A regional plant-protection service lends spraying equipment to farm cooperatives on plots too small, steep or wet for tractors. It needs a battery-powered folding crop-spraying drone that takes off vertically. Two people carry it from a van to the field edge. One of them makes it ready without tools, and no joint may come undone in flight. The craft works in rain and in its own spray. Cooperatives repair it themselves, so damaged parts must come off with ordinary hand keys.

The service buys by public tender, 200 craft a year, and accepts each batch by measurement. The price ceiling is 5,000 euros each, without battery and charger. The service already owns the batteries, the outlet fittings and a terrain radar.

The maker is a mid-sized equipment firm with machining, sheet work, routing, bonding and assembly. Its usual suppliers cover plastics and rubber moulding, castings, extrusions, forming, coatings, electronics and catalogue parts.

| Need | Target or limit |
|---|---|
| Liquid per flight | 15 L, up to 15.5 kg |
| Battery to be carried | 44.4 V, 16 Ah, 4.8 kg, 230 × 165 × 90 mm |
| Mass without battery and liquid | at most 16 kg |
| Folded, with everything fitted but the battery | within 900 × 900 × 750 mm |
| Width over turning blades | at most 2.7 m |
| Greatest thrust | at least 1.6 times full weight |
| Hover at full weight, 20 % charge left | at least 6 min |
| Spray rate | at least 3.5 L/min, adjustable in flight |
| Tank outlet | takes G3/8 fittings |
| Terrain radar | looks down ahead of the tank; four M4 screws, one pair 18 mm apart lengthwise, one pair 22 mm apart crosswise |
| Making ready | one person, no tools |
| Electronics | dry in rain and spray |

**Design reasoning**

## What a full tank asks of the rotors

Liquid weighs 15.5 kg and the battery 4.8 kg. I aim at 13.5 kg for the craft, so it takes off at 34 kg.

The width limit of 2.7 m decides how much air the rotors can reach. With circles that just touch, four rotors sweep 3.9 m² inside it and six sweep 3.8 m². Six would cost half as many motors, controllers and folds again and gain nothing, so the price ceiling settles on four.

I put the rotors 750 mm from the centre, with 884 mm propellers. Neighbouring shafts are 750 × √2 = 1,061 mm apart, which leaves 177 mm between tips. The span is 2 × (750 + 442) = 2,384 mm.

In hover each rotor lifts 83 N. Ideal power is about 620 W. At two-thirds efficiency that makes 940 W at the shaft, or 3.2 N m at 2,800 rpm. A direct-drive outrunner rated at 3.5 N m and 6 N m peak suits it without a reducer. Thrust grows with the square of speed, so 3,800 rpm gives 153 N for 5.8 N m. Both margins rest on the assumed efficiency; if the stand shows more torque, the motor must be larger.

## Getting 2.4 m into a van

The arms must fold. If they swung sideways, the front and rear arms on each side would meet: their hinges are 486 mm apart and each rotor sits 406 mm from its hinge. One pair would need another height, and so another arm. Arms that fold down are all alike, and lift holds them shut.

The pivot is 344 mm from the centre and 488 mm above the ground. The furthest edge of the motor swings at 470 mm, so it clears flat ground by 18 mm. On a rough field edge it would strike, so the legs must be longer. Each propeller has two hinged blades that fold back along the arm into a foam holder. The holders are the widest point of the folded craft, at about 775 mm.

## A fold that lift keeps closed

The pin lies 27 mm below the tube's axis. Raised, the outer half butts against a sleeve on the inner tube, and an M50 × 2 collar draws the faces together in 4.75 turns. An O-ring drags on the collar, but does not lock it.

Suppose somebody forgets the collar. Full lift gives 153 N × 388 mm = 59 N m at the joint. It presses the top of the faces together and pulls on the pin 51 mm lower, with 1.2 kN. In the 6 mm pin, 0.6 kN × 7 mm over 21 mm³ is 200 MPa; its tempered steel yields above 600 MPa. The hand only lifts the arm: about 17 N at no more than 0.4 m, or up to 7 N m. Sleeve and outer half are 7075-T6, turned and milled.

## Arms and plates at this price

The tubes are 40 × 37 mm. At the frame the bending moment is 153 N × 616 mm = 94 N m, and a section modulus of 1,680 mm³ gives 56 MPa. Carbon-epoxy would be far stiffer, but the price ceiling speaks against it in eight arm tubes, four legs and two plates. I use phenolic laminate, good for about 100 MPa in bending when dry and new. Soaked tubes must be load-cycled in their clamps, and thickened if they crack. The price is softness: at 7 GPa a plain tube of this length would rise 27 mm in hover, and the metal at the fold takes off only part of that.

Each arm sits in a slit aluminium seat between two plates 50 mm apart. The lower plate is 3 mm thick and takes the pull; the upper is 2.5 mm and takes the push. Both are routed and drilled, without tooling.

## Blades that straighten themselves

A blade of about 0.116 kg, with its centre at 0.19 m, pulls 3.5 kN at 3,800 rpm. This swings it straight, so its pivot needs only friction washers and a rubber cushion. A bush seated in both hub plates keeps the pull off the screw, and a brass eye spreads it in the root.

At 1,600 blades a year in two hands, injection moulding in PA6-GF30 pays. The sections are thickest near the leading edge, to hold off flutter.

## Liquid and battery on the legs

The tank hangs from four clamps on the legs, and the battery lies on the tank, below the frame. A battery on the roof would need a load-bearing canopy. Here the canopy is a vacuum-formed ASA cover that carries nothing but the camera.

The legs are 20 × 17 mm and splay by 20°, which sets the skids 576 mm apart. With the full craft standing on slippery ground, each leg sees 83 N × 157 mm = 13 N m below its socket, or 35 MPa. A landing at twice that load reaches 70 MPa. On one skid it makes 140 MPa, which breaks the laminate: the legs must be of 6061-T6. Aluminium braces join the sockets in pairs and spare the lower plate this bending.

The tank is rotationally moulded in HDPE. Blow moulding would give a cheaper piece, but its tool does not pay at 200 a year. The neck, outlet and cap are turned, also to save moulds. The clamps at the arm's seat, fold and motor have a constant section, so they are sawn from extrusions and bored.

## Spray, wiring and water

Liquid runs from the sump through a shut-off valve, strainer, pump, flow meter and tees to a nozzle under each motor. A separate boom would be one more thing to fold. The nozzles pass 3.9 L/min together at 3 bar; the bought pump gives 5 L/min and takes a speed signal. The hoses pass beside the hinges, so folding does not stretch them.

A distribution board between the plates feeds each arm through a 90 A plug. A controller rated at 85 A sits in a box under each motor, which draws 68 A at its peak. The arm's cable crosses the fold inside the tubes and lies there in waves, which take up the slack.

The canopy presses on foam tape, the controller box has an O-ring under its lid, and cables pass sealing grommets, a gland or sealed sockets. Drain holes let out what still gets into the outer arm. Motors, controllers, avionics, pump, valve and connectors are bought.

## Building and mending it

Seats, leg sockets and board go on the lower plate first, then the inner tubes and avionics, then legs and braces. The tank comes up from below with its pump and fittings already on. Each arm is built on the bench, its cable is threaded through, and the hinge pin joins it to the frame. The upper plate and canopy close the body.

For service, a motor comes off with its plate and controller. The strainer's bowl unscrews with the tank full and the valve shut. Key holes in the upper plate reach the arm clamps.

## Check against the tender

- **Liquid:** to be measured; the tank is drawn for 15.8 L, but thick walls or shrinkage could take the spare 5 %, and its mould must then be deepened. The lift is sized for 15.5 kg.
- **Battery:** met for 165 × 230 × 90 mm; the seat is 185 mm wide and 300 mm long, and 147 mm is free up to the frame's lower cover.
- **Mass:** to be weighed on the first craft; I aim at 13.5 kg, and adding up the parts gives an estimated 14.3 kg, still below 16 kg.
- **Folded size:** met; within 780 × 780 mm, and 643 mm high over the satellite receivers, of 900 × 900 × 750 mm.
- **Width open:** met; 2,384 mm of 2,700 mm.
- **Thrust:** to be tested on a stand; by calculation 4 × 153 N over 339 N, with the estimated 14.3 kg, is 1.8.
- **Hover:** to be tested; at that mass 99 A gives 16 Ah × 0.8 / 99 A = 7.8 min.
- **Spray rate:** to be tested with water; the nozzles pass 3.9 L/min if the pump holds 3 bar behind strainer and hoses. Pump speed sets the rate.
- **Outlet:** met; the boss has 15 mm of G3/8 thread.
- **Radar:** met for the mounting, since a bracket ahead of the tank has the four holes; missed for the wiring, since every port in the body is taken. Leads, a port and a sealed socket must be added, once the service names the radar's voltage and plug.
- **Making ready:** no tools needed; one person's handling is to be tested.
- **Carrying:** two people share 14.3 kg; where they grip is to be tried.
- **Batches:** a measuring plan is still to be drawn up.
- **Joints in flight:** missed; only friction keeps the collar from turning back. Each collar needs a spring catch that only a thumb releases, under the arm, where the blade holder is open and slides past it. Its spring, its pivot and its room beside the hose and the hinge have to be worked out, and the locked joint then tested.
- **Repair with hand keys:** met for whole arms, motors, blades, legs and pump; missed for a single arm tube, which is bonded and riveted to its half of the hinge and must be changed with it. Screws must replace glue and rivets there, if a load test shows that the clamps then stay tight. Speed controllers, satellite receivers and the avionics in the body are glued on too, and need screws.
- **Electronics dry:** to be tested with water.
- **Price:** not costed, which must be done before the bid. Four rotors, phenolic laminate, the rotationally moulded tank and the extruded clamps serve it.

The soft arms are the main weak spot. The flight controller must be tuned to them and tested before any batch is released. If that fails, the tubes must be carbon-epoxy. Flutter is the next: I estimate it from 4,800 rpm in damp nylon, and an unloaded motor reaches 4,400 at 44.4 V and about 5,000 on a freshly charged battery. I therefore set the speed controllers to cap it at 3,800 rpm, a fifth below the flutter. That still gives full thrust, and should keep the motor within its 6 N m. The tank has no baffles, so sloshing needs flight tests. There is no stop button: the radio disarms the motors, and pulling the battery plug isolates the craft. That plug lies among the rotors, so I set the flight controller to stop them by itself if the link fails on the ground.

The model that follows has no catches on the collars and no leads for the radar. Its arm tubes are still glued and riveted, its electronics are glued on, and its legs are still too short and of laminate. No craft is released before these points are settled, and they and both settings tested, with the blades spun behind a guard.

design.py (build123d, millimetres) builds the pieces and their assembly, and ends with product, the parts list, where each made piece names the folder of its shop programs. Its other words: bodies: what moves as one, the first standing still; joins: how the copies of a body hold; joints: a tree, each at 0 in the pose drawn; stops: copies that meet at the end of a range; cables: drawn only; order: each copy with the way it comes from, and how far; show: about six seconds of the product at work; carries: the load of its use; yearly: how many are made in a year; spec: the ratings, loads, sizes and flows of such a product; drives: what moves each axis; tools: tool points with their payload; balances: it walks, flies, swims or balances. Part 1 of 4:

FILE: design.py
"""Folding four-rotor crop sprayer, 15 litres, 1500 mm wheelbase."""
import functools
import math

from build123d import *


# Skeleton: radii are measured along an unfolded arm from the middle of the craft
ARM_Z, AZIMUTHS, ROTOR_R = 515, (-135, -45, 45, 135), 750
MOUTH_R, PIN_BACK, PIN_DROP, PIN_D = 362, 18, 27, 6
FOLD, FOLD_STOPS = 100, (107.4, 107.4, 117.7, 117.7)  # where each outer tube comes to lie on the tank
PIN_R = MOUTH_R - PIN_BACK
CLEAR, SOFT_PRESS, LEAD_IN = {3: 3.4, 4: 4.5, 5: 5.5}, 0.08, 0.5
TUBE_PLAY = 0.1  # every bore that takes a tube is machined so much larger, and its slit closes by 0.3; the tubes are sold ground to 0.05
CARBON = "phenolic laminate"

# Centre frame, under the canopy
LOWER_T, PLATE_T, BAY = 3, 2.5, 50
LOWER_Z, FLOOR_Z, UPPER_Z = ARM_Z - BAY / 2 - LOWER_T, ARM_Z - BAY / 2, ARM_Z + BAY / 2
CANOPY_NOSE, CANOPY_WAIST, CANOPY_TAIL = 172, 131, 160  # the lower plate reaches out as far, under the whole rim seal, and its edge shows below the rim
LOWER_PLAN = [(66, -CANOPY_NOSE, 30), (100, -139, 4), (138, -139, 8), (153, -100, 8), (153, -89, 6), (CANOPY_WAIST, -54, 10), (CANOPY_WAIST, 44, 10), (149, 76, 8), (149, 134, 16), (104, 134, 4),
              (76, 162, 4), (76, 182, 8), (54, 182, 8), (54, CANOPY_TAIL, 4)]
UPPER_PLAN = [(56, -146, 10), (122, -78, 10), (122, 78, 10), (72, 126, 10)]
UPPER_OPENING = [(24, -60, 10), (60, -24, 10), (60, 24, 10), (24, 60, 10)]  # the board lifts out through it; the ring round it bears the arms' push
WINDOWS, WINDOW_D = [(0, -96), (0, 96)], 20  # finger holes beside the signal plugs
SEAT_END, SEAT_L, SEAT_D, SEAT_FOOT, SEAT_RIB = 134, 56, 46, 8, 26
SEAT_EAR_T, SEAT_EAR, SEAT_PINCH, SEAT_PINCH_Z, SEAT_HOLES = 16, 35, (10, 28, 46), -29, (6, 50)
POSTS, POST_W, POST_SCREW_Z, POST_TOE = [(117, -30), (117, 30), (-117, 30), (-117, -30)], 8, 510, 3.5
STANDOFFS, STANDOFF_D = [(48, -134), (48, 117), (-48, 117), (-48, -134)], 6
SHELL_W, SHELL_FLANGE, SHELL_H, SHELL_WALL, SHELL_DRAFT = 180, 202, 18, 1.5, 10
SHELL_SCREWS, SHELL_NOTCH = [(x, y) for x in (96, -96) for y in (-36, 36)], 40
LEAD_X, LEAD_HOLE = 96, 25.2  # for an M25 gland, beside the battery
BOARD_W, BOARD_T, BOARD_CORNER, BOARD_POST, BOARD_HOLE, BOARD_DRILL = 80, 2.4, 5, 18, 33, 3.2
BOARD_Z = FLOOR_Z + BOARD_POST
FLIGHT_Y, FLIGHT_SIZE, POWER_Y, POWER_SIZE, SPRAY_X, SMALL_SIZE = -127, (72, 46, 18), 125, (56, 40, 16), -78, (44, 26, 12)
ARM_PADS_R, LEAD_SOCKETS = 24, [(0, 36), (-36, 0)]
TERMINALS, TERMINAL_W, TERMINAL_H, TERMINAL_PINS, TERMINAL_PITCH, TERMINAL_DRILL = [(0, -11), (0, 11)], 13, 12, 5, 2.54, 1.5
PAD_W, PAD_L, PAD_T = 40, 24, 3
WIRE_HOLES, WIRE_HOLE = [(44, 139), (-44, 139)], 12
TANK_SOCKETS, TANK_SOCKET_HOLE, BAY_VENT = [(-112, 10), (-112, -10)], 10.2, (0, -72)  # for M8 circular connectors
TAPE_W, TAPE_T, TAPE_SQUEEZE = 6, 6, 1.8  # the foam that the canopy's rim presses straight down on the lower plate, by 30%
ARCH_SEAL_R, ARCH_SEAL_T, ARCH_SQUEEZE, ARCH_GRIP, ARCH_THROAT = 160, 8, 2, 38, 12

# Arm tubes and their fold
TUBE_D, TUBE_WALL, SOCKET_DEPTH = 40, 1.5, 50
STUB_START, SLEEVE_D, SLEEVE_L, SLEEVE_PEG, SLEEVE_SOCKET = SEAT_END - SEAT_L, 44, 66, 50, 45
SOCKET_D, PINCH_BORE = TUBE_D + TUBE_PLAY, SLEEVE_D + TUBE_PLAY
RIVET_HOLE, BUNG_D, BUNG_BORE, BUNG_T = 4.1, 38.5, 10, 5
THREAD_D, THREAD_PITCH, THREAD_L = 50, 2, 9.5  # M50 x 2, pitch
EYE_R, TONGUE_W, FORK_W, LUG_W, LUG_BACK, LUG_CORNER = 5.5, 16, 18, 26, 30, 4.5
KEEL_T, SLEEVE_PINCH, SLEEVE_PINCH_Z, BLEND = 12, (-59, -48), -28.5, 6.5
SLIT, SAW_D = 1.5, 50
FLANGE_D, FLANGE_T, KNUCKLE_L, KNUCKLE_BORE, KNUCKLE_PEG = 47.4, 4, 69, 32, 53
LIP_D, LIP_L, TONGUE_TOP, NECK_FILLET = 36.6, 9, -16, 3
WEB_HOLE, WEB_T = 25, 2  # for a grommet
RING_X, RING_ROOT, RING_GROOVE = 15.75, 41, 2.4  # O-ring 41 x 1.8
COLLAR_D, COLLAR_L, COLLAR_BAND, COLLAR_GRIP_D, COLLAR_BORE, COLLAR_FLUTES, FLUTE_D, FLUTE_DEPTH = 55, 27, 15, 52, 44.1, 12, 8, 1.2
COLLAR_ENGAGE, COLLAR_TRAVEL = 9, 9.5
PINCH_X, PINCH_D, PINCH_SCREWS, PINCH_Z, PINCH_EAR = 30, 48, (47, 60), -30, 34.5
STUB_END, TUBE_START = MOUTH_R - SLEEVE_L + SLEEVE_SOCKET, MOUTH_R + KNUCKLE_L - SOCKET_DEPTH
CLIP_RADII, CLIP_DROP, CLIP_TURNS = (232, 515, 645), 36, (85, -85, 85, -85)  # the outer two hold the hose beside the tube, clear of the tank when the arm lies on it

# Arm end: x from the rotor's axis, z from the tube's
MOUNT_D, MOUNT_ENDS, SADDLE_W, MOUNT_EAR_T, MOUNT_EAR, MOUNT_SLIT = 46, (-53, 37), 42, 14, 39, 2
MOUNT_PINCH, MOUNT_PINCH_Z = (-45, -18, 9), -33
MOUNT_SLOTS, MOUNT_SLOT_L, MOUNT_VENTS, MOUNT_VENT_D, MOUNT_PEG = (-38, 7), 20, (-23, -8), 3, 22
TUBE_END, PEG_HOLE = ROTOR_R + MOUNT_ENDS[1], 3.1
HARNESS_X, HARNESS_HOLE, GROMMET_ROOM = -4, 25, 32  # the holes pass an XT90 plug
HARNESS_D, GROMMET_BORE, GROMMET_FLANGE, GROMMET_GRIP = 12, 19, 2, 0.4  # a skin shuts each grommet, and its holes are so much smaller than the leads
BOX_Z, BOX_H, BOX_ENDS, BOX_W = MOUNT_D / 2, 20, (-76, 50), 52
BOX_FLOOR, BOX_WALL, BOX_CORNER = 2, 4, 13.5  # the wall cuts across each corner, inside its screw
LID_CORD, LID_GROOVE_W, LID_GROOVE = 1.5, 2, 1.15  # the O-ring is squeezed by 23% and fills 77% of its groove; the plate bears on metal
DRAIN_D, BOX_DRAIN_X, TUBE_DRAIN_X = 3, 44, 26  # at the end that is lowest when folded, on the side that is lowest in flight
BOX_THREAD, BOX_SCREWS = 7, [(x, y) for x in (-45, 27) for y in (-16, 16)]
LID_SCREWS, BOX_BOLTS = ([(x, y) for y in (-21, 21)] for x in (-70.5, 44.5))  # the bolts come from below, since the motor covers that end
LID_Z, LID_T, LID_EAR = BOX_Z + BOX_H, 6, 37
MOTOR_SCREWS = [(x, y) for x in (-16, 16) for y in (-31, 31)]
PHASE_X, PHASE_D, PHASE_PITCH, PHASE_WINDOW_X = 34, 4.5, 6, 30  # 12 AWG
ESC_SIZE, ESC_X = (76, 36, 12), -28
MOTOR_Z, MOTOR_D, MOTOR_H, MOTOR_BASE_T, STATOR_D, MOTOR_SHAFT = LID_Z + LID_T, 104, 34, 7, 94, 12
MOTOR_BEARINGS = (3, 21)  # 6901
AIR_GAP, MAGNET_T, BELL_WALL = 0.5, 2, 0.8  # a steel ring between magnets and bell carries the flux from pole to pole
HUB_Z, HUB_L, HUB_W, HUB_T, HUB_BLOCK, HUB_CAP_T, HUB_BOSS_D, HUB_BOSS_H = MOTOR_Z + MOTOR_H, 90, 26, 8, 29, 4, 16, 6
HUB_SCREWS = [(x, y) for x in (-8.5, 8.5) for y in (-11, 11)]
SHIM_D, SHIM_T, CUSHION_T, CUSHION_FITTED = 20, 1, 2, 1.6
BUSH_SEAT_D, BUSH_SEAT = 10, 2
NOZZLE_Z, BRACKET_T = -47, 2

# Landing gear
LEG_D, LEG_WALL, LEG_Y, LEG_TOP_X, SPLAY = 20, 1.5, 112, 116, 20
LEG_BORE = LEG_D + TUBE_PLAY
FOOT_W, FOOT_L, FOOT_T, FOOT_BARREL, FOOT_H, FOOT_FLOOR = 30, 42, 15, 27, 42, 10
FOOT_FLATS, FOOT_PEG = 26, 33  # flats for the heads of two pegs, which the leg and its load hang on in flight
FOOT_SCREWS = [(x, y) for x in (-6, 10) for y in (-16, 16)]
EAR_T, EAR_X, EAR_SCREW, FOOT_PINCH_Z = 13, 26, 21, -33
BRACE_T, BRACE_H, BRACE_GAP, BRACE_EAR, BRACE_HOLE, BRACE_BOLTS = 4, 28, 3, 33, 4.1, [(-EAR_SCREW, FOOT_PINCH_Z), (-27.5, 0)]
HANGER_Z, HANGER_W, HANGER_H, HANGER_ARM, HANGER_ARM_T, HANGER_PAD, HANGER_SCREW_X = 337, 27, 22, 41, 16, 9, 143
STRAP_Z, STRAP_RING_D, MAST_RING_D, RING_T, RING_GAP = 412, 25, 46, 10, 3
STRAP_W, STRAP_T, STRAP_FORK, ROLLER_D = 15, 1.5, 16, 6
STRAP_SAG = [(108, 405), (74, 395), (40, 323), (-8, 323), (-46, 339), (-102, 408)]  # x, z
TEE_D, TEE_FLATS, TEE_BORE, TEE_L, TEE_H, TEE_SEAT, TEE_BOLT_Z = 26, 24, LEG_BORE, 36, 42, 13, 29
SKID_Z, SKID_L, SKID_SLEEVE_D, SKID_SLEEVE_WALL, SKID_SLEEVE_L = 15, 440, 30, 5.3, 84

# Sensors and aerials
MAST_R, MAST_D, MAST_FOOT, MAST_BOSS, GPS_Z, GPS_D, GPS_H = 205, 6, 22, 36, 112, 62, 16
GPS_LID_D, GPS_LEAD_Y, GPS_BOOT = 41, -24, 7
AERIALS, AERIAL_H = [(-65, 171), (65, 171)], 112
SMA_D, SMA_PITCH, SMA_FLATS, SMA_NUT, SMA_L, SMA_TAIL, SMA_DEEP = 6.35, 0.7, 8, 2, 11, 10, 5  # SMA, 1/4-36
CAMERA_Z, CAMERA_W, CAMERA_H, CAMERA_SCREWS, SEAL_T = 524, 56, 50, [(-32, 0), (32, 0)], 1
CAMERA_HOLE = 14  # it clears the plug in the camera's back
CAMERA_GASKET_T, CAMERA_GAP = 1.5, 1.2  # free and squeezed

# Spray circuit, under the tank
PUMP_Y, METER_Y, MAIN_TEE_Y, PORT_DROP = 100, -168, 175, 14
PUMP_SCREWS = [(x, PUMP_Y + y) for x in (-29, 29) for y in (-26, 26)]
METER_SCREWS = [(0, METER_Y + y) for y in (-19, 19)]
RADAR_Y, RADAR_T = -203, 4
RADAR_SCREWS = [(x, RADAR_Y) for x in (-26, 26)]
KEEL_SCREWS = [*PUMP_SCREWS, *METER_SCREWS, (0, MAIN_TEE_Y), *RADAR_SCREWS]
TANK_SCREWS = [(x, y) for x in (HANGER_SCREW_X, -HANGER_SCREW_X) for y in (-LEG_Y, LEG_Y)]
SIDE_TEES = [(146, -96), (-144, 85)]
CAP_D, CAP_H, CAP_T, CAP_BAND, CAP_PITCH, VENT_HOLE = 90, 21, 3, 7, 3, 8  # M80 x 3
RELIEF_HOLES, RELIEF_HOLE, RELIEF_R, UMBRELLA_D, UMBRELLA_PRESS = 4, 2, 7, 22, 0.2  # warm air leaves the tank under the vent valve's umbrella
GASKET_T, GASKET_FITTED, BEAD_D, BEAD_W = 2, 1.7, 73, 1  # the narrow bead sinks in with 180 N, which a hand gives the cap
BOSS_D, BOSS_H, BOSS_THREAD = 34, 12, 16.66  # G3/8
PIPE_RING, PIPE_CORD, PIPE_GROOVE_D, PIPE_GROOVE = 17, 2, 22, 1.5  # an O-ring in the shoulder of each G3/8 stud, squeezed by 25% in a groove filled to 78%
PLUG_AT, PLUG_TURN = (124, -146), 20

# Canopy: z from its rim
CANOPY_Z, CANOPY_WALL, CANOPY_DRAFT, CANOPY_EDGE, ARCH_D = FLOOR_Z + TAPE_T - TAPE_SQUEEZE, 2, 4, 11, 50
CANOPY_PLAN = [(66, -CANOPY_NOSE, 30), (143, -97, 22), (CANOPY_WAIST, -58, 40), (CANOPY_WAIST, 48, 40), (144, 94, 22), (78, CANOPY_TAIL, 30)]  # x, y, radius
CANOPY_ROOF = [(-190, 50, 62, 61, 59), (-145, 54, 80, 76, 72), (-100, 57, 92, 78, 74), (-35, 61, 98, 78, 72),
               (45, 67, 91, 73, 65), (115, 72, 70, 61, 55), (175, 74, 43, 40, 36)]  # y, half the spine, height of crown, flank and edge
ROOF_REACH, SPINE_EDGE = 160, [(-20, 0.6, 0), (-8, 1.1, 0), (-3, 1.3, 0.01), (1, 1.5, 0.07), (5, 1.7, 0.21), (12, 2, 0.47), (24, 2, 0.8), (38, 2, 1)]  # from the crease: across, sag, share of the fall

# Tank: z from its top face. It holds 15.8 L, a twentieth more than its rated batch
TANK_Z, TANK_WALL, TANK_EDGE = 320, 3, 13
TANK_PARTING, TANK_DEPTH, TANK_TAPER = 45, 97, 0.95
TANK_PLAN = [(174, -235, 32), (204, -188, 32), (163, -130, 10), (163, -98, 10), (192, -78, 22), (192, 10, 40), (163, 85, 20), (160, 160, 40), (85, 238, 40)]
KEEL_DEPTH, KEEL_EDGE, KEEL_ROOT = 122, 8, 85
KEEL_FLOOR = [(42, -220, 20), (110, -175, 30), (110, 160, 30), (50, 200, 20)]
KEEL_TOP = [(97, -225, 20), (148, -190, 30), (148, 160, 30), (88, 225, 20)]  # where it runs into the tank, at its root
SUMP_DEPTH, SUMP_D, SUMP_Y, HOPPER_W, HOPPER_L = 146, 56, -75, 284, 230
NECK_D, NECK_H, NECK_BORE, NECK_FLANGE, NECK_RELIEF, NECK_Y = 80, 26, 62, 4, 5, 168
FILLER_HOLE, OUTLET_HOLE = 70, 24
STRIP_W, STRIP_L, STRIP_T, STRIP_PITCH, STRIP_Y = 26, 300, 4, 53, -44
STRIP_SEAT, GROOVE_W, GROOVE_DEPTH = 2.5, 12, 2
TRAY_W, TRAY_L, TRAY_Y, TRAY_DEPTH = 198, 326, -50, 1  # the step round the battery's seat
STRIPS = [(n * STRIP_PITCH, STRIP_Y) for n in (-1.5, -0.5, 0.5, 1.5)]
INSERT_D, INSERT_L, INSERT_PITCH, INSERT_PILOT, INSERT_DEPTH = 7, 10, 2.5, 5.5, 12  # screwed into blind pockets after moulding; 1 kN pulls one out, and the strap gives each 100 N
TANK_EAR, EAR_HOLE, NICHE_R, NICHE_DRAFT, SPACER_D, PENNY_D, PENNY_T = 20, 12, 18, 3, 8, 25, 1.5  # the holes leave 2 each way for the moulding's scatter
SEAT_INSERTS = [(-75, -205), (75, -205)]
KEEPERS, KEEPER_SPAN, KEEPER_BAR, KEEPER_RISE, KEEPER_FOOT, REAR_STRAP_W = [(x, 66) for x in (108, -108)], 42, 4, 6, 2, 20
KEEPER_SCREWS = [(x, y + way * KEEPER_SPAN / 2) for x, y in KEEPERS for way in (-1, 1)]

# Propeller, 884 mm (34.8 in) with a pitch of 12 in
# A blade pulls 3.5 kN at full thrust, 25 MPa in the section through its eye; its sections, thickest near the leading edge, put flutter beyond 4800 rpm in damp nylon.
PIVOT_R, ROOT_D, ROOT_WEB, ROOT_H, BLADE_EYE_D, BLADE_BORE, SHANK_L = 32, 34, 6.2, 9, 14, 10, 130
BLADE_ROWS = [(4, 14, -14, 0, 5.8), (22, 16, -16, 0, 5.9), (42, 19, -20, 5, 6), (65, 25, -31, 14, 6), (95, 29, -40, 18, 6), (135, 31, -41, 15.5, 6), (185, 29, -36, 12.5, 6),
              (240, 27, -30, 10.5, 5.7), (300, 25, -23, 8.5, 4.6), (355, 23, -17, 7.5, 3.3), (392, 21, -13, 7, 2.4), (410, 18, -11, 6.5, 1.9)]  # span, leading edge, trailing edge, angle, thickness
TIP_R = 8
AEROFOIL = [(0, 0, 0), (0.04, 0.52, 0.4), (0.12, 0.88, 0.8), (0.26, 1, 0.98), (0.5, 0.7, 1), (0.78, 0.22, 0.88), (1, 0, 0)]  # place on the chord, fullness of aerofoil and of shank

# Blade holder: firm closed-cell EVA, about 0.6 MPa; it bears 4 N at a blade, and passes the collar with 35 N
HOLDER_R, HOLDER_T, HOLDER_GRIP, HOLDER_ROOM, HOLDER_THROAT = 432, 12, 39, 50, 38
HOLDER_PLAN = [(58, -55, 14), (84, 28, 25), (84, 120, 16)]
HOLDER_SLOT_L, HOLDER_SLOT_W, HOLDER_TOOTH, HOLDER_COMB, HOLDER_OFF = 140, 6, 8, 22, 160

HUB_GAP = ROOT_H + 2 * SHIM_T + CUSHION_FITTED
BLADE_Z = HUB_Z + HUB_T + SHIM_T + ROOT_H / 2
ON = (Align.CENTER, Align.CENTER, Align.MIN)
UNDER = (Align.CENTER, Align.CENTER, Align.MAX)
FLIP, TO_X, TO_Y, TO_MINUS_X, TO_MINUS_Y = Rot(180, 0, 0), Rot(0, 90, 0), Rot(-90, 0, 0), Rot(0, -90, 0), Rot(90, 0, 0)  # where they turn +z


# ---------------------------------------------------------------- sketches that several pieces share
def rounded(points, radii):
    """A polygon whose corners have these radii."""
    radii = radii if isinstance(radii, (list, tuple)) else [radii] * len(points)
    corners = []
    for i, radius in enumerate(radii):
        a, p, b = (Vector(*points[(i + j) % len(points)]) for j in (-1, 0, 1))
        u, v = (a - p).normalized(), (b - p).normalized()
        half = math.acos(u.dot(v)) / 2
        reach = radius / math.tan(half)
        corners.append((p + u * reach, p + (u + v).normalized() * (radius / math.sin(half) - radius), p + v * reach))
    edges = []
    for (start, middle, end), (following, _, _) in zip(corners, corners[1:] + corners[:1]):
        if (start - end).length > 1e-6:
            edges.append(Edge.make_three_point_arc(start, middle, end))
        if (end - following).length > 1e-6:
            edges.append(Edge.make_line(end, following))
    return Face(Wire(edges))


def inset(points, radii, by):
    """The counter-clockwise rounded polygon, moved inward."""
    moved, changed = [], []
    for i, radius in enumerate(radii):
        a, p, b = (Vector(*points[(i + j) % len(points)]) for j in (-1, 0, 1))
        u, v = (p - a).normalized(), (b - p).normalized()
        m, n = Vector(-u.Y, u.X), Vector(-v.Y, v.X)
        q = p + (m + n) * (by / (1 + m.dot(n)))
        moved.append((q.X, q.Y))
        changed.append(radius - by if u.cross(v).Z > 0 else radius + by)
    return rounded(moved, changed)


def both_sides(half):
    """Rows (x, y, radius) of the right half, front to back, as the points and radii of the whole."""
    rows = [*half, *((-x, y, r) for x, y, r in reversed(half))]
    return [r[:2] for r in rows], [r[2] for r in rows]


def slab(width, length, radius):
    return rounded(corners(width / 2, length / 2), radius)


def corners(x, y):
    return [(x, -y), (x, y), (-x, y), (-x, -y)]


def at_z(z, face, y=0):
    return face.moved(Location((0, y, z)))


def level(part, z):
    return [e for e in part.edges() if abs(e.position_at(0).Z - z) < 1e-4 and abs(e.position_at(0.5).Z - z) < 1e-4 and abs(e.position_at(1).Z - z) < 1e-4]


def tan(degrees):
    return math.tan(math.radians(degrees))


def sin(degrees):
    return math.sin(math.radians(degrees))


def cos(degrees):
    return math.cos(math.radians(degrees))


# ---------------------------------------------------------------- canopy
def roof_section(y, spine, crown, flank, edge, wall):
    """The roof across the canopy at y, closed below; with a wall, its underside."""
    half = [(0, crown), *((spine + x, crown - sag - share * (crown - flank)) for x, sag, share in SPINE_EDGE), (spine + 55, flank - 2 - 0.3 * (flank - edge)), (ROOF_REACH, edge - 2)]
    slopes = [0, *((b[1] - a[1]) / (b[0] - a[0]) for a, b in zip(half, half[2:])), 0]
    half = [(x, z - wall * math.hypot(1, slope)) for (x, z), slope in zip(half, slopes)]
    points = [(-x, y, z) for x, z in half[:0:-1]] + [(x, y, z) for x, z in half]
    steps = [0, *(60 + x for x, _, _ in SPINE_EDGE), 115, ROOF_REACH]
    curve = Edge.make_spline(points, parameters=[-s for s in steps[:0:-1]] + steps)
    box = [points[-1], (ROOF_REACH, y, -40), (-ROOF_REACH, y, -40), points[0]]
    return Face(Wire([curve, *(Edge.make_line(a, b) for a, b in zip(box, box[1:]))]))


@functools.cache
def canopy_body(wall=0, below=0):
    """The canopy's outside, or with a wall the room under it; it runs on this far below the rim."""
    plan = both_sides(CANOPY_PLAN)
    falls = [(b[2] - a[2]) / (b[0] - a[0]) for a, b in zip(CANOPY_ROOF[:1] + CANOPY_ROOF, CANOPY_ROOF[1:] + CANOPY_ROOF[-1:])]
    with BuildPart() as roof:
        loft([roof_section(*row, wall * math.hypot(1, fall)) for row, fall in zip(CANOPY_ROOF, falls)])
    with BuildPart() as body:
        loft([at_z(z, inset(*plan, wall + z * tan(CANOPY_DRAFT))) for z in (-below, 120)], ruled=True)
        add(roof.part, mode=Mode.INTERSECT)
        top = max(body.faces(), key=lambda f: f.center(CenterOf.BOUNDING_BOX).Z)
        fillet(top.edges(), CANOPY_EDGE - wall)
    return body.part


def canopy_wall(x, y, z):
    """The plane on the outside of the side wall (y given, x = 1 or -1), or of the nose (x = 0)."""
    lean = z * tan(CANOPY_DRAFT)
    if x:
        return Plane((x * (CANOPY_WAIST - lean), y, z), x_dir=(0, x, 0), z_dir=(x * cos(CANOPY_DRAFT), 0, sin(CANOPY_DRAFT)))
    return Plane((0, -CANOPY_NOSE + lean, z), x_dir=(1, 0, 0), z_dir=(0, -cos(CANOPY_DRAFT), sin(CANOPY_DRAFT)))


def make_canopy():
    outside, inside = canopy_body(), canopy_body(CANOPY_WALL, 5)
    with BuildPart() as canopy:
        add(outside)
        add(inside, mode=Mode.SUBTRACT)
        for azimuth in AZIMUTHS:  # arches over the stub tubes
            with BuildSketch(Plane.YZ.rotated((0, 0, azimuth)).offset(140)):
                with Locations((0, ARM_Z - CANOPY_Z - 20)):
                    SlotCenterToCenter(40, ARCH_D, rotation=90)
            extrude(amount=40, mode=Mode.SUBTRACT)
        for at, d in canopy_holes():
            with Locations(at):
                Cylinder(d / 2, 12, mode=Mode.SUBTRACT)
    return canopy.part


def canopy_holes():
    nose = canopy_wall(0, 0, CAMERA_Z - CANOPY_Z).location
    return [*((canopy_wall(math.copysign(1, x), y, POST_SCREW_Z - CANOPY_Z).location, 3.4) for x, y in POSTS),
            *((nose * Pos(x, y), 3.4) for x, y in CAMERA_SCREWS), (nose, CAMERA_HOLE)]


# ---------------------------------------------------------------- tank
def tank_block(rows, radius, edges):
    """A drafted block through rows (z, width, length, y of its middle); edges: the radius at each height."""
    with BuildPart() as block:
        loft([at_z(z, slab(width, length, radius), y) for z, width, length, y in rows], ruled=True)
        for z, edge in edges:
            fillet(level(block.part, z), edge)
    return block.part


def tank_niches(wall=0):
    """Open below and to the side, each leaves an ear of the tank that a bolt passes through."""
    top, low, reach = wall - TANK_EAR, -KEEL_DEPTH - 5, 50
    halves = [(z, NICHE_R + wall + (top - z) * tan(NICHE_DRAFT)) for z in (low, top)]
    niche = tank_block([(z, 2 * (reach + half), 2 * half, 0) for z, half in halves], NICHE_R - 4 + wall, [(top, 3 + wall)])
    return [niche.moved(Pos(x + math.copysign(reach, x), y)) for x, y in TANK_SCREWS]


@functools.cache
def tank_body(wall=0):
    """The tank's outside, or with a wall the room in it. Its top face is z = 0."""
    plan, low_plan = both_sides(TANK_PLAN), both_sides([(x * TANK_TAPER, y * 0.99, r) for x, y, r in TANK_PLAN])
    with BuildPart() as shell:
        loft([at_z(-wall, inset(*plan, wall + 2)), at_z(-TANK_PARTING, inset(*plan, wall)), at_z(wall - TANK_DEPTH, inset(*low_plan, wall * 0.8))], ruled=True)
        fillet(level(shell.part, -wall), TANK_EDGE - wall)
        fillet(level(shell.part, wall - TANK_DEPTH), TANK_EDGE - wall)
    floor, sump = wall - KEEL_DEPTH, wall - SUMP_DEPTH
    with BuildPart() as keel:
        loft([at_z(floor, inset(*both_sides(KEEL_FLOOR), 0.7 * wall)), at_z(-KEEL_ROOT, inset(*both_sides(KEEL_TOP), 1.4 * wall))], ruled=True)
        fillet(level(keel.part, floor), KEEL_EDGE - wall)
    hopper = tank_block([(sump, SUMP_D - 0.6 * wall, SUMP_D - 0.6 * wall, SUMP_Y), (wall + 6 - TANK_DEPTH, HOPPER_W - 0.6 * wall, HOPPER_L - 0.6 * wall, SUMP_Y)], 20, [])
    grooves = [tank_block([(-GROOVE_DEPTH - wall, GROOVE_W - 4 + wall, STRIP_L - 4 + wall, STRIP_Y), (1 - wall, GROOVE_W + 2 + wall, STRIP_L + 2 + wall, STRIP_Y)], 3 + wall / 2, []).moved(Pos(x, 0, 0)) for x in (-STRIP_PITCH, 0, STRIP_PITCH)]
    seat = tank_block([(z, STRIP_W + flare * wall, STRIP_L + flare * wall, 0) for z, flare in ((-STRIP_SEAT - wall, 1.35), (1 - wall, 3))], 2 + wall, [])
    tray = tank_block([(z, TRAY_W + flare + wall, TRAY_L + flare + wall, TRAY_Y) for z, flare in ((-TRAY_DEPTH - wall, 0), (1 - wall, 6))], 6 + wall / 2, [])
    pocket = turned([(0, 0.5), (0, -INSERT_DEPTH - wall), (INSERT_PILOT / 2 + wall, -INSERT_DEPTH - wall), (INSERT_PILOT / 2 + 1.15 * wall, 0.5)], [0, 0, wall, 0])
    hole, niches = turned([(0, 1), (0, -TANK_EAR - 1), (EAR_HOLE / 2 + wall, -TANK_EAR - 1), (EAR_HOLE / 2 + wall + 0.4, 1)]), tank_niches(wall)
    with BuildPart() as tank:
        add([shell.part, keel.part, hopper])
        add(tray, mode=Mode.SUBTRACT)
        add(grooves, mode=Mode.SUBTRACT)
        add([seat.moved(Pos(*at)) for at in STRIPS], mode=Mode.SUBTRACT)
        add([pocket.moved(at) for at in tank_inserts()], mode=Mode.SUBTRACT)  # the wall closes round each pocket, so that no liquid reaches an insert
        add(niches, mode=Mode.SUBTRACT)
        add([hole.moved(Pos(*at)) for at in TANK_SCREWS], mode=Mode.SUBTRACT)
    return tank.part


def tank_inserts():
    """Where the brass inserts stand."""
    return [*(Pos(x, y, -TRAY_DEPTH) for x, y in SEAT_INSERTS), *(Pos(x, y) for x, y in KEEPER_SCREWS), *(Pos(x, y, -KEEL_DEPTH) * FLIP for x, y in KEEL_SCREWS)]


def make_tank():
    outside, inside = tank_body(), tank_body(TANK_WALL)
    with BuildPart() as tank:
        add(outside)
        add(inside, mode=Mode.SUBTRACT)
        with Locations((0, NECK_Y)):
            Cylinder(FILLER_HOLE / 2, 12, mode=Mode.SUBTRACT)
        with Locations((0, SUMP_Y, -SUMP_DEPTH)):
            Cylinder(OUTLET_HOLE / 2, 12, mode=Mode.SUBTRACT)
    return tank.part


# ---------------------------------------------------------------- propeller
def blade_chord(x, lead, trail, pitch, thick):
    """The middle of the leading and of the trailing edge at one station."""
    return Vector(x, lead, lead * tan(pitch)), Vector(x, trail, trail * tan(pitch))


def blade_section(x, lead, trail, pitch, thick):
    nose, tail = blade_chord(x, lead, trail, pitch, thick)
    blunt = max(0, 1 - x / SHANK_L)  # the shank is blunt, the aerofoil beyond it fine
    land = [0.6 + 0.6 * blunt, 0.4 + 0.8 * blunt]
    sides = []
    for way, share in ((1, 0.7 - 0.2 * blunt), (-1, 0.3 + 0.2 * blunt)):
        rise = [(land[0] + (land[1] - land[0]) * u) * (1 - full) + thick * share * full for u, full in ((u, f + (g - f) * blunt) for u, f, g in AEROFOIL)]
        sides.append([nose + (tail - nose) * u + Vector(0, 0, way * h) for (u, _, _), h in zip(AEROFOIL, rise)])
    upper, lower = (Edge.make_spline(side, parameters=[u for u, _, _ in AEROFOIL]) for side in sides)
    return Face(Wire([upper, Edge.make_line(sides[0][-1], sides[1][-1]), lower, Edge.make_line(sides[1][0], sides[0][0])]))


def make_blade_ccw():
    with BuildPart() as blade:
        loft([blade_section(*row) for row in BLADE_ROWS])
        edge, boss = ROOT_D / 2, SHIM_D / 2 - 0.5
        half = [(edge - 0.1, ROOT_WEB / 2), (boss + 0.5, ROOT_WEB / 2), (boss, ROOT_H / 2), (0, ROOT_H / 2)]  # a boss round the eye, where the pull is greatest
        revolve(about_z([*((r, -z) for r, z in reversed(half)), (edge, 0), *half]), Axis.Z)
        Cylinder(BLADE_EYE_D / 2, ROOT_H, mode=Mode.SUBTRACT)
        split(bisect_by=Plane.YZ.offset(0.4 - edge))  # a flat for the gate
        span, lead, trail = BLADE_ROWS[-1][:3]
        with BuildSketch() as tip:  # its corners are rounded
            with Locations((span + 0.5, (lead + trail) / 2)):
                Rectangle(2 * TIP_R - 1, 2 * (lead - trail))
                RectangleRounded(4 * TIP_R, lead - trail + 4, TIP_R, align=(Align.MAX, Align.CENTER), mode=Mode.SUBTRACT)
        extrude(amount=ROOT_H, both=True, mode=Mode.SUBTRACT)
    return blade.part


def make_blade_cw():
    other = make_blade_ccw()
    with BuildPart() as blade:
        add(other)
        mirror(about=Plane.XZ, mode=Mode.REPLACE)
    return blade.part


def make_blade_eye():
    """Knurled, and moulded into the root, it spreads the pull of the bush and turns on it."""
    with BuildPart() as eye:
        Cylinder(BLADE_EYE_D / 2, ROOT_H)
        add(bore([(0, 0)], BLADE_BORE) + lead_ins([Pos(0, 0, -ROOT_H / 2) * FLIP], BLADE_BORE), mode=Mode.SUBTRACT)
    return eye.part


def make_blade_holder():
    """Flat, as cut: x across the arm, y toward the blades, the tube at the origin."""
    with BuildPart() as holder:
        with BuildSketch():
            add(rounded(*both_sides(HOLDER_PLAN)))
            Circle(HOLDER_ROOM / 2, mode=Mode.SUBTRACT)
            with PolarLocations(HOLDER_GRIP / 2 + 4, 3, -30):  # three pads grip the tube, and give as the collar passes
                Circle(4)
            add(rounded([(HOLDER_THROAT / 2, -16), (-HOLDER_THROAT / 2, -16), (-HOLDER_THROAT / 2, -30), (-30, -60), (30, -60), (HOLDER_THROAT / 2, -30)], 0), mode=Mode.SUBTRACT)
            with Locations((0, BLADE_Z + 2)):
                SlotOverall(HOLDER_SLOT_L, HOLDER_SLOT_W, mode=Mode.SUBTRACT)
                with Locations((-PIVOT_R - 3, 0), (PIVOT_R + 3, 0)):
                    with GridLocations(HOLDER_TOOTH, 0, 7, 1):
                        SlotOverall(HOLDER_COMB, 3, rotation=90, mode=Mode.SUBTRACT)
        extrude(amount=HOLDER_T)
    return holder.part


# ---------------------------------------------------------------- small features
def outline(points):
    return rounded(points, 0)


def about_x(points):
    """The half section (x, radius) of a piece that is turned about x."""
    return outline(points)


def about_z(points, radii=0):
    """The half section (radius, z) of a piece that is turned about z."""
    return Plane.XZ * rounded(points, radii)


def bore(places, d, depth=None, point=False):
    """Cutters for holes that run down from their places; a blind one may end in the drill's point."""
    deep = depth or 200
    tool = Solid.revolve(about_z([(0, 0 if depth else deep), (d / 2, 0 if depth else deep), (d / 2, -deep), (0, -deep - point * d / 2 / tan(59))]), 360, Axis.Z)
    return [tool.moved(at if isinstance(at, Location) else Pos(*at)) for at in places]


def tapped(places, d, depth):
    """Cutters for blind threads, each with its core hole three pitches deeper."""
    return bore(places, d, depth) + bore(places, d - PITCH[d], depth + 3 * PITCH[d], True)


def lead_ins(places, d):
    """Cutters for the chamfer at the mouth of a bore."""
    tool = Solid.revolve(about_z([(0, 0), (d / 2 + LEAD_IN, 0), (d / 2 - 1, -LEAD_IN - 1), (0, -LEAD_IN - 1)]), 360, Axis.Z)
    return [tool.moved(at) for at in places]


def keeled(d, width, depth, blend, corner=1):
    """A circle with a keel below it, blended in."""
    x, r = width / 2, d / 2
    centre = Vector(x + blend, -math.sqrt((r + blend) ** 2 - (x + blend) ** 2))
    touch, side = centre * (r / (r + blend)), Vector(x, centre.Y)
    middle = centre + ((touch - centre).normalized() + Vector(-1, 0)).normalized() * blend
    foot = Vector(x - corner, corner - depth)
    right = [Edge.make_three_point_arc(touch, middle, side), Edge.make_line(side, (x, foot.Y)),
             Edge.make_three_point_arc((x, foot.Y), foot + Vector(1, -1).normalized() * corner, (foot.X, -depth))]
    return Face(Wire([Edge.make_three_point_arc(touch, (0, r), (-touch.X, touch.Y)), *right, *(e.mirror(Plane.YZ) for e in right), Edge.make_line((foot.X, -depth), (-foot.X, -depth))]))


def saw_cut(start, end):
    """What a slitting saw takes out of the plane y = 0 as its middle runs from start to end (x, z)."""
    with BuildSketch(Plane.XZ) as path:
        with Locations((Vector(*start) + Vector(*end)) / 2):
            SlotCenterToCenter(math.dist(start, end), SAW_D, rotation=math.degrees(math.atan2(end[1] - start[1], end[0] - start[0])))
    return Solid.extrude(path.sketch.face().moved(Pos(0, -SLIT / 2)), (0, SLIT, 0))


def polar(r, azimuth, across=0):
    return r * cos(azimuth) - across * sin(azimuth), r * sin(azimuth) + across * cos(azimuth)


def tube(d, wall, length, holes=(), one_wall=()):
    """A tube along x from 0; holes through both walls and through one: (x, diameter, the way across)."""
    with BuildPart() as part:
        with BuildSketch(Plane.YZ):
            Circle(d / 2)
            Circle(d / 2 - wall, mode=Mode.SUBTRACT)
        extrude(amount=length)
        for x, size, way in holes:
            add(bore([Pos(x, 0, 0) * way], size), mode=Mode.SUBTRACT)
        for x, size, way in one_wall:
            add(bore([Pos(x, 0, 0) * way * Pos(0, 0, d / 2 + 1)], size, d / 2 + 1), mode=Mode.SUBTRACT)
    return part.part


PITCH = {3: 0.5, 4: 0.7, 5: 0.8, 6: 1}
SEAT_FEET = (-(SEAT_D - SEAT_FOOT) / 2, (SEAT_D - SEAT_FOOT) / 2)
SEAT_SCREWS = [polar(SEAT_END - x, a, t) for a in AZIMUTHS for x in SEAT_HOLES for t in SEAT_FEET]
KEY_HOLES = [polar(SEAT_END - x, a, SEAT_PINCH_Z) for a in AZIMUTHS for x in SEAT_PINCH]  # an arm comes out with the upper plate in place
BOARD_POSTS = [polar(BOARD_HOLE, a, BOARD_HOLE) for a in AZIMUTHS]
LEGS = [(0, -LEG_Y), (0, LEG_Y), (180, -LEG_Y), (180, LEG_Y)]  # turn, y
FOOT_BOLTS = [((LEG_TOP_X + x) * round(cos(turn)), y + dy) for turn, y in LEGS for x, dy in FOOT_SCREWS]
LEG_L = (LOWER_Z - SKID_Z) / cos(SPLAY)


# ---------------------------------------------------------------- centre frame
def lower_plate_holes():
    return {3.4: [*POSTS, *STANDOFFS, *BOARD_POSTS, *SHELL_SCREWS], 4.5: [*SEAT_SCREWS, *FOOT_BOLTS, *SIDE_TEES, BAY_VENT], 6.5: AERIALS}


def lower_plate_openings():
    return {LEAD_HOLE: [(LEAD_X, 0)], WIRE_HOLE: WIRE_HOLES, TANK_SOCKET_HOLE: TANK_SOCKETS}


def make_lower_plate():
    with BuildPart() as plate:
        with BuildSketch():
            add(rounded(*both_sides(LOWER_PLAN)))
            for d, places in {**lower_plate_holes(), **lower_plate_openings()}.items():
                with Locations(*places):
                    Circle(d / 2, mode=Mode.SUBTRACT)
        extrude(amount=LOWER_T)
    return plate.part


def upper_plate_holes():
    return {3.4: [*POSTS, *STANDOFFS], 4.5: [*SEAT_SCREWS, *KEY_HOLES]}


def make_upper_plate():
    with BuildPart() as plate:
        with BuildSketch():
            add(rounded(*both_sides(UPPER_PLAN)))
            add(rounded(*both_sides(UPPER_OPENING)), mode=Mode.SUBTRACT)
            for d, places in {**upper_plate_holes(), WINDOW_D: WINDOWS}.items():
                with Locations(*places):
                    Circle(d / 2, mode=Mode.SUBTRACT)
        extrude(amount=PLATE_T)
    return plate.part


def seat_section(gap=MOUNT_SLIT, inside=SOCKET_D):
    """Across the arm: a slit ring, with two feet for each plate at its sides, ears below and a rib for the peg above."""
    side, foot, ear, rib = SEAT_D / 2, SEAT_D / 2 - SEAT_FOOT, SEAT_EAR_T / 2, SEAT_FOOT / 2
    valley = math.sqrt(side ** 2 - foot ** 2)
    with BuildSketch() as section:
        add(rounded(*both_sides([(ear, -SEAT_EAR, 1), (ear, -side, 1), (BAY / 2, -side, 1), (BAY / 2, -foot, 1), (foot, -foot, 0),
                                 (foot, foot, 0), (BAY / 2, foot, 1), (BAY / 2, side, 1), (rib, side, 1), (rib, SEAT_RIB, 1)])))
        Circle(side)
        fillet([v for v in section.vertices() if math.dist((abs(v.X), abs(v.Y)), (valley, foot)) < 0.01], 1)
        Circle(inside / 2, mode=Mode.SUBTRACT)
        if gap:
            Rectangle(gap, SEAT_EAR, align=(Align.CENTER, Align.MAX), mode=Mode.SUBTRACT)
    return section.sketch.face()


def seat_threads():
    return [Pos(x, side * BAY / 2, z) * way for side, way in ((1, TO_Y), (-1, TO_MINUS_Y)) for x in SEAT_HOLES for z in SEAT_FEET]


def make_arm_seat():
    """The tube comes in at x = 0. The seat turns the arm's 100 N m into a pull on the lower plate and a push on the upper."""
    section = seat_section()
    with BuildPart() as seat:
        extrude(Plane.YZ * section, SEAT_L, dir=(1, 0, 0))
        add(tapped(seat_threads(), 4, 8.7) + bore([(SEAT_L / 2, 0, SEAT_RIB)], 4, SEAT_RIB), mode=Mode.SUBTRACT)
        add(pinch_holes([(x, SEAT_PINCH_Z) for x in SEAT_PINCH], 4, SEAT_EAR_T), mode=Mode.SUBTRACT)
        add(lead_ins([TO_MINUS_X], SOCKET_D), mode=Mode.SUBTRACT)
    return seat.part


def post_face():
    """Where the canopy's screw enters a post, behind the wall and a rubber washer."""
    x, y = POSTS[0]
    return Pos(-x, -y, CANOPY_Z - FLOOR_Z) * canopy_wall(1, y, POST_SCREW_Z - CANOPY_Z).location * Pos(0, 0, -CANOPY_WALL - SEAL_T)


def make_canopy_post():
    face = post_face().position
    lean = lambda z: face.X - (z - face.Z) * tan(CANOPY_DRAFT)
    with BuildPart() as post:
        extrude(Plane.XZ * rounded([(-POST_W / 2, 0), (POST_TOE, 0), (POST_TOE, TAPE_T + 3), (lean(TAPE_T + 7), TAPE_T + 7), (lean(BAY), BAY), (-POST_W / 2, BAY)], [0, 0, 5.5, 0, 0, 0]), POST_W / 2, both=True)  # the rim seal passes its foot
        add(tapped([Pos(0, 0, BAY), FLIP], 3, 8.5) + tapped([post_face()], 3, 7), mode=Mode.SUBTRACT)
    return post.part


def make_standoff():
    with BuildPart() as standoff:
        Cylinder(STANDOFF_D / 2, BAY, align=ON)
        add(tapped([Pos(0, 0, BAY), FLIP], 3, 8.5), mode=Mode.SUBTRACT)
    return standoff.part


def shell_body(wall=0):
    """The lower shell's outside, upside down, on a slab that is its flange; with a wall, the tool's side of it."""
    rim, top = SHELL_WALL - wall, SHELL_H - wall
    with BuildPart() as body:
        loft([at_z(z, inset(corners(SHELL_W / 2, SHELL_W / 2), [30] * 4, wall + (z - SHELL_WALL) * tan(SHELL_DRAFT))) for z in (rim, top)], ruled=True)
        fillet(level(body.part, top), 7 - wall)
        extrude(at_z(rim, slab(SHELL_FLANGE + 40, SHELL_FLANGE + 40, 1)), -10)
        fillet([e for e in level(body.part, rim) if max(abs(e.center().X), abs(e.center().Y)) < SHELL_W / 2 + 1], 1.5 + wall)
    return body.part


def make_camera_gasket():
    with BuildPart() as gasket:
        with BuildSketch():
            RectangleRounded(CAMERA_W + 2, CAMERA_H, 3)
            SlotOverall(CAMERA_W + 17, 9)
            Circle(CAMERA_HOLE / 2, mode=Mode.SUBTRACT)
            with Locations(*CAMERA_SCREWS):
                Circle(CLEAR[3] / 2, mode=Mode.SUBTRACT)
        extrude(amount=CAMERA_GASKET_T)
    return gasket.part


def shell_notch():
    """For the battery lead's gland."""
    with BuildSketch() as notch:
        with Locations((LEAD_X + 5, 0)):
            SlotCenterToCenter(10, SHELL_NOTCH)
    return notch.sketch.face()


def make_lower_shell():
    outside, inside, notch = shell_body(), shell_body(SHELL_WALL), shell_notch()
    with BuildPart() as shell:
        add(outside)
        add(inside, mode=Mode.SUBTRACT)
        extrude(at_z(-1, slab(SHELL_FLANGE, SHELL_FLANGE, 40)), SHELL_H + 2, mode=Mode.INTERSECT)
        add(bore(SHELL_SCREWS, CLEAR[3]), mode=Mode.SUBTRACT)
        extrude(at_z(-1, notch), SHELL_H + 2, mode=Mode.SUBTRACT)
    return shell.part


def on_board(x, y):
    """A place of the craft, on the board, whose sides face the arms."""
    return polar(x, -45, y)


def make_power_board():
    with BuildPart() as board:
        with BuildSketch():
            RectangleRounded(BOARD_W, BOARD_W, BOARD_CORNER)
            with GridLocations(2 * BOARD_HOLE, 2 * BOARD_HOLE, 2, 2):
                Circle(BOARD_DRILL / 2, mode=Mode.SUBTRACT)
            with Locations(*(Pos(*on_board(*at)) * Rot(0, 0, -45) for at in TERMINALS)):  # the battery's terminals
                with GridLocations(TERMINAL_PITCH, TERMINAL_PITCH, TERMINAL_PINS, TERMINAL_PINS):
                    Circle(TERMINAL_DRILL / 2, mode=Mode.SUBTRACT)
            with Locations(*(polar(ARM_PADS_R, a, t) for a in (0, 90, 180, 270) for t in (-5.45, 5.45))):  # XT90
                Circle(1.9, mode=Mode.SUBTRACT)
            with Locations(*(on_board(x + t * (x == 0), y + t * (y == 0)) for x, y in LEAD_SOCKETS for t in (-2.5, 2.5))):  # XT30
                Circle(1.35, mode=Mode.SUBTRACT)
        extrude(amount=BOARD_T)
    return board.part


def make_arch_seal():
    """As cut. It rides on a stub tube, stands on the rim seal and fills the canopy's arch."""
    r, foot = ARCH_D / 2 + ARCH_SQUEEZE, ARM_Z - CANOPY_Z
    with BuildPart() as seal:
        with BuildSketch():
            add(rounded([(r, -foot), (r, r), (-r, r), (-r, -foot)], [0, r, r, 0]))
            Circle(ARCH_GRIP / 2, mode=Mode.SUBTRACT)
            Rectangle(ARCH_THROAT, r, align=(Align.CENTER, Align.MAX), mode=Mode.SUBTRACT)
        extrude(amount=ARCH_SEAL_T)
    return seal.part


def make_rim_seal():
    """Foam tape, stuck with its whole width on the lower plate, under the canopy's rim and the stub tubes."""
    outer, inner = (inset(*both_sides(CANOPY_PLAN), by) for by in (0, TAPE_W))
    with BuildPart() as seal:
        extrude(outer, TAPE_T)
        extrude(inner, TAPE_T, mode=Mode.SUBTRACT)
        add(bore(spots(FOOT_BOLTS, 0, FLIP), 7, 1.8), mode=Mode.SUBTRACT)  # it gives over the head of one screw at each leg
    return seal.part


def make_module_pad():
    with BuildPart() as pad:
        extrude(slab(PAD_W, PAD_L, 3), PAD_T)
    return pad.part


# ---------------------------------------------------------------- arms; the pieces of the fold have their origin in the middle of the mouth
def make_stub_tube():
    return tube(TUBE_D, TUBE_WALL, STUB_END - STUB_START, [(MOUTH_R - SLEEVE_PEG - STUB_START, RIVET_HOLE, TO_Y)], [(SEAT_L / 2, 4.1, TO_Y)])


def make_outer_tube():
    return tube(TUBE_D, TUBE_WALL, TUBE_END - TUBE_START, [(MOUTH_R + KNUCKLE_PEG - TUBE_START, RIVET_HOLE, TO_Y), (ROTOR_R + MOUNT_PEG - TUBE_START, PEG_HOLE, TO_Y)],
                [(ROTOR_R + HARNESS_X - TUBE_START, HARNESS_HOLE, Pos()), (ROTOR_R + TUBE_DRAIN_X - TUBE_START, DRAIN_D, FLIP)])  # it drains through the mount's slit


def make_arm_seal():
    """As cut. Squeezed into a stub tube, it shuts the spray out of the body and holds the arm's cable behind its plug."""
    with BuildPart() as seal:
        with BuildSketch():
            Circle(BUNG_D / 2)
            Circle(BUNG_BORE / 2, mode=Mode.SUBTRACT)  # a knife slit runs from here to the rim, so that it goes over the cable sideways
        extrude(amount=BUNG_T)
    return seal.part


LUG_DROP, LUG_FRONT = PIN_DROP + EYE_R, EYE_R - PIN_BACK
FORK_BACK = -PIN_BACK - EYE_R - 1
SLEEVE_SAW = [(-SLEEVE_L - SAW_D / 2, -LUG_DROP - 7), (-LUG_BACK - 2 - SAW_D / 2, -LUG_DROP - 7)]

KNUCKLE_SAW = [(KNUCKLE_L + SAW_D / 2, -SLEEVE_D / 2 - 14), (PINCH_X + SAW_D / 2, -SLEEVE_D / 2 - 14)]


def make_hinge_sleeve():
    mouth, seat = TUBE_D / 2 - TUBE_WALL, SLEEVE_SOCKET - SLEEVE_L
    with BuildPart() as sleeve:
        extrude(Plane.YZ.offset(-SLEEVE_L) * keeled(SLEEVE_D, KEEL_T, LUG_DROP, BLEND), SLEEVE_L - LUG_BACK, dir=(1, 0, 0))
        extrude(Plane.YZ.offset(-LUG_BACK) * keeled(SLEEVE_D, LUG_W, LUG_DROP, BLEND), LUG_BACK + LUG_FRONT, dir=(1, 0, 0))
        extrude(Plane.XZ * rounded([(-SLEEVE_L, -LUG_DROP), (LUG_FRONT, -LUG_DROP), (LUG_FRONT, 30), (-SLEEVE_L, 30)], [0, LUG_CORNER, 0, 0]), 30, both=True, mode=Mode.INTERSECT)
        revolve(about_x([(LUG_FRONT, 0), (0, 0), (0, THREAD_D / 2 - 1.2), (-1.2, THREAD_D / 2), (-THREAD_L, THREAD_D / 2), (-THREAD_L, SLEEVE_D / 2), (LUG_FRONT, SLEEVE_D / 2)]), Axis.X)
        revolve(about_x([(-SLEEVE_L, 0), (0, 0), (0, mouth + 0.8), (-0.8, mouth), (seat, mouth), (seat, SOCKET_D / 2), (0.5 - SLEEVE_L, SOCKET_D / 2), (-SLEEVE_L, SOCKET_D / 2 + 0.5)]), Axis.X, mode=Mode.SUBTRACT)
        with Locations((FORK_BACK, 0, -10)):
            Box(-FORK_BACK, FORK_W, 30, align=(Align.MIN, Align.CENTER, Align.MAX), mode=Mode.SUBTRACT)
        add(saw_cut(*SLEEVE_SAW), mode=Mode.SUBTRACT)
        add(bore([Pos(-PIN_BACK, 0, -PIN_DROP) * TO_Y], PIN_D) + bore([Pos(-SLEEVE_PEG, 0, 0) * TO_Y], RIVET_HOLE), mode=Mode.SUBTRACT)
        add(pinch_holes([(x, SLEEVE_PINCH_Z) for x in SLEEVE_PINCH], 3, KEEL_T), mode=Mode.SUBTRACT)
    return sleeve.part


def pinch_holes(places, d, thick):
    """Across two ears: a clearance hole in the one at +y, a thread in the other."""
    at = [Pos(x, thick / 2 + 1, z) * TO_Y for x, z in places]
    return bore(at, CLEAR[d], thick / 2 + 1) + bore(at, d, thick + 2)


def tongue_profile(under=FLANGE_D / 2):
    """Seen from the side, (x, z): the eye, and the neck, 7 thick, that runs to the flange; its back slopes clear of the stub tube."""
    back, low = -PIN_BACK - EYE_R, -PIN_DROP - EYE_R
    return rounded([(LUG_FRONT, low), (LUG_FRONT, -under), (0, -under), (0, TONGUE_TOP), (1 - PIN_BACK, TONGUE_TOP), (back, 2 - PIN_DROP), (back, low)], [EYE_R, 0, 0, 0, 3, EYE_R, EYE_R])


def make_knuckle():
    flange, barrel, seat = FLANGE_D / 2, SLEEVE_D / 2, KNUCKLE_L - SOCKET_DEPTH
    with BuildPart() as knuckle:
        extrude(Plane.XZ * tongue_profile(PIN_DROP), TONGUE_W / 2, both=True)
        revolve(rounded([(-30, 0), (0, 0), (0, flange), (LUG_FRONT, flange), (LUG_FRONT, 40), (-30, 40)], [0, 0, 0, NECK_FILLET, 0, 0]), Axis.X, mode=Mode.INTERSECT)  # the collar passes over the neck
        with BuildPart() as lip:  # it leads the arm into the mouth, and is cut away where it would not swing in
            extrude(Plane.XZ * outline([(0, 0), (0, LIP_D / 2), (-LIP_L, LIP_D / 2), (-1, 0)]), LIP_D, both=True)
            Cylinder(LIP_D / 2, 2 * LIP_L + 2, rotation=(0, 90, 0), mode=Mode.INTERSECT)
        groove = [(RING_X - RING_GROOVE / 2, barrel), (RING_X - RING_GROOVE / 2, RING_ROOT / 2), (RING_X + RING_GROOVE / 2, RING_ROOT / 2), (RING_X + RING_GROOVE / 2, barrel)]
        revolve(about_x([(0, 0), (0, flange), (FLANGE_T, flange), (FLANGE_T, barrel), *groove, (KNUCKLE_L - 0.5, barrel), (KNUCKLE_L, barrel - 0.5), (KNUCKLE_L, 0)]), Axis.X)
        revolve(about_x([(-30, 0), (KNUCKLE_L, 0), (KNUCKLE_L, SOCKET_D / 2 + 0.5), (KNUCKLE_L - 0.5, SOCKET_D / 2), (seat, SOCKET_D / 2), (seat, KNUCKLE_BORE / 2),
                         (WEB_T, KNUCKLE_BORE / 2), (WEB_T, WEB_HOLE / 2), (0, WEB_HOLE / 2), (0, KNUCKLE_BORE / 2), (-30, KNUCKLE_BORE / 2)]), Axis.X, mode=Mode.SUBTRACT)
        add(saw_cut(*KNUCKLE_SAW), mode=Mode.SUBTRACT)
        add(bore([Pos(-PIN_BACK, 0, -PIN_DROP) * TO_Y], PIN_D) + bore([Pos(KNUCKLE_PEG, 0, 0) * TO_Y], RIVET_HOLE), mode=Mode.SUBTRACT)
    return knuckle.part


def make_lock_collar():
    """Along z from the threaded end."""
    outer, grip, shoulder = COLLAR_D / 2, COLLAR_GRIP_D / 2, COLLAR_ENGAGE + FLANGE_T
    with BuildPart() as collar:
        revolve(about_z([(THREAD_D / 2, 0), (outer - 0.5, 0), (outer, 0.5), (outer, COLLAR_BAND), (grip, COLLAR_BAND), (grip, COLLAR_L - 1), (grip - 1, COLLAR_L), (COLLAR_BORE / 2, COLLAR_L),
                         (COLLAR_BORE / 2, shoulder + 0.5), (COLLAR_BORE / 2 + 0.5, shoulder), (THREAD_D / 2 + 0.2, shoulder), (THREAD_D / 2 + 0.2, COLLAR_ENGAGE), (THREAD_D / 2, COLLAR_ENGAGE)]), Axis.Z)
        with Locations((0, 0, COLLAR_BAND)):
            with PolarLocations(grip - FLUTE_DEPTH + FLUTE_D / 2, COLLAR_FLUTES):
                Cylinder(FLUTE_D / 2, COLLAR_L, align=ON, mode=Mode.SUBTRACT)
    return collar.part


def slit_ring(d, inside, ear_t, ear, gap, blend):
    """The section of a pinch clamp: a ring, slit between two ears below it."""
    with BuildSketch() as ring:
        add(keeled(d, ear_t, ear, blend))
        Circle(inside / 2, mode=Mode.SUBTRACT)
        if gap:
            Rectangle(gap, ear, align=(Align.CENTER, Align.MAX), mode=Mode.SUBTRACT)
    return ring.sketch.face()


def pinch_section(gap=MOUNT_SLIT, inside=PINCH_BORE):
    return slit_ring(PINCH_D, inside, KEEL_T, PINCH_EAR, gap, 2)


def make_pinch_ring():
    section = pinch_section()
    with BuildPart() as ring:
        extrude(Plane.YZ.offset(PINCH_X) * section, KNUCKLE_L - PINCH_X, dir=(1, 0, 0))
        add(pinch_holes([(x, PINCH_Z) for x in PINCH_SCREWS], 3, KEEL_T) + bore([Pos(KNUCKLE_PEG, 0, 0) * TO_Y], RIVET_HOLE), mode=Mode.SUBTRACT)
        add(lead_ins([Pos(PINCH_X, 0, 0) * TO_MINUS_X], PINCH_BORE), mode=Mode.SUBTRACT)
    return ring.part


PIN_HEAD_D, PIN_HEAD_T, PIN_PLAY, PIN_THREAD = 9, 2, 0.06, 8
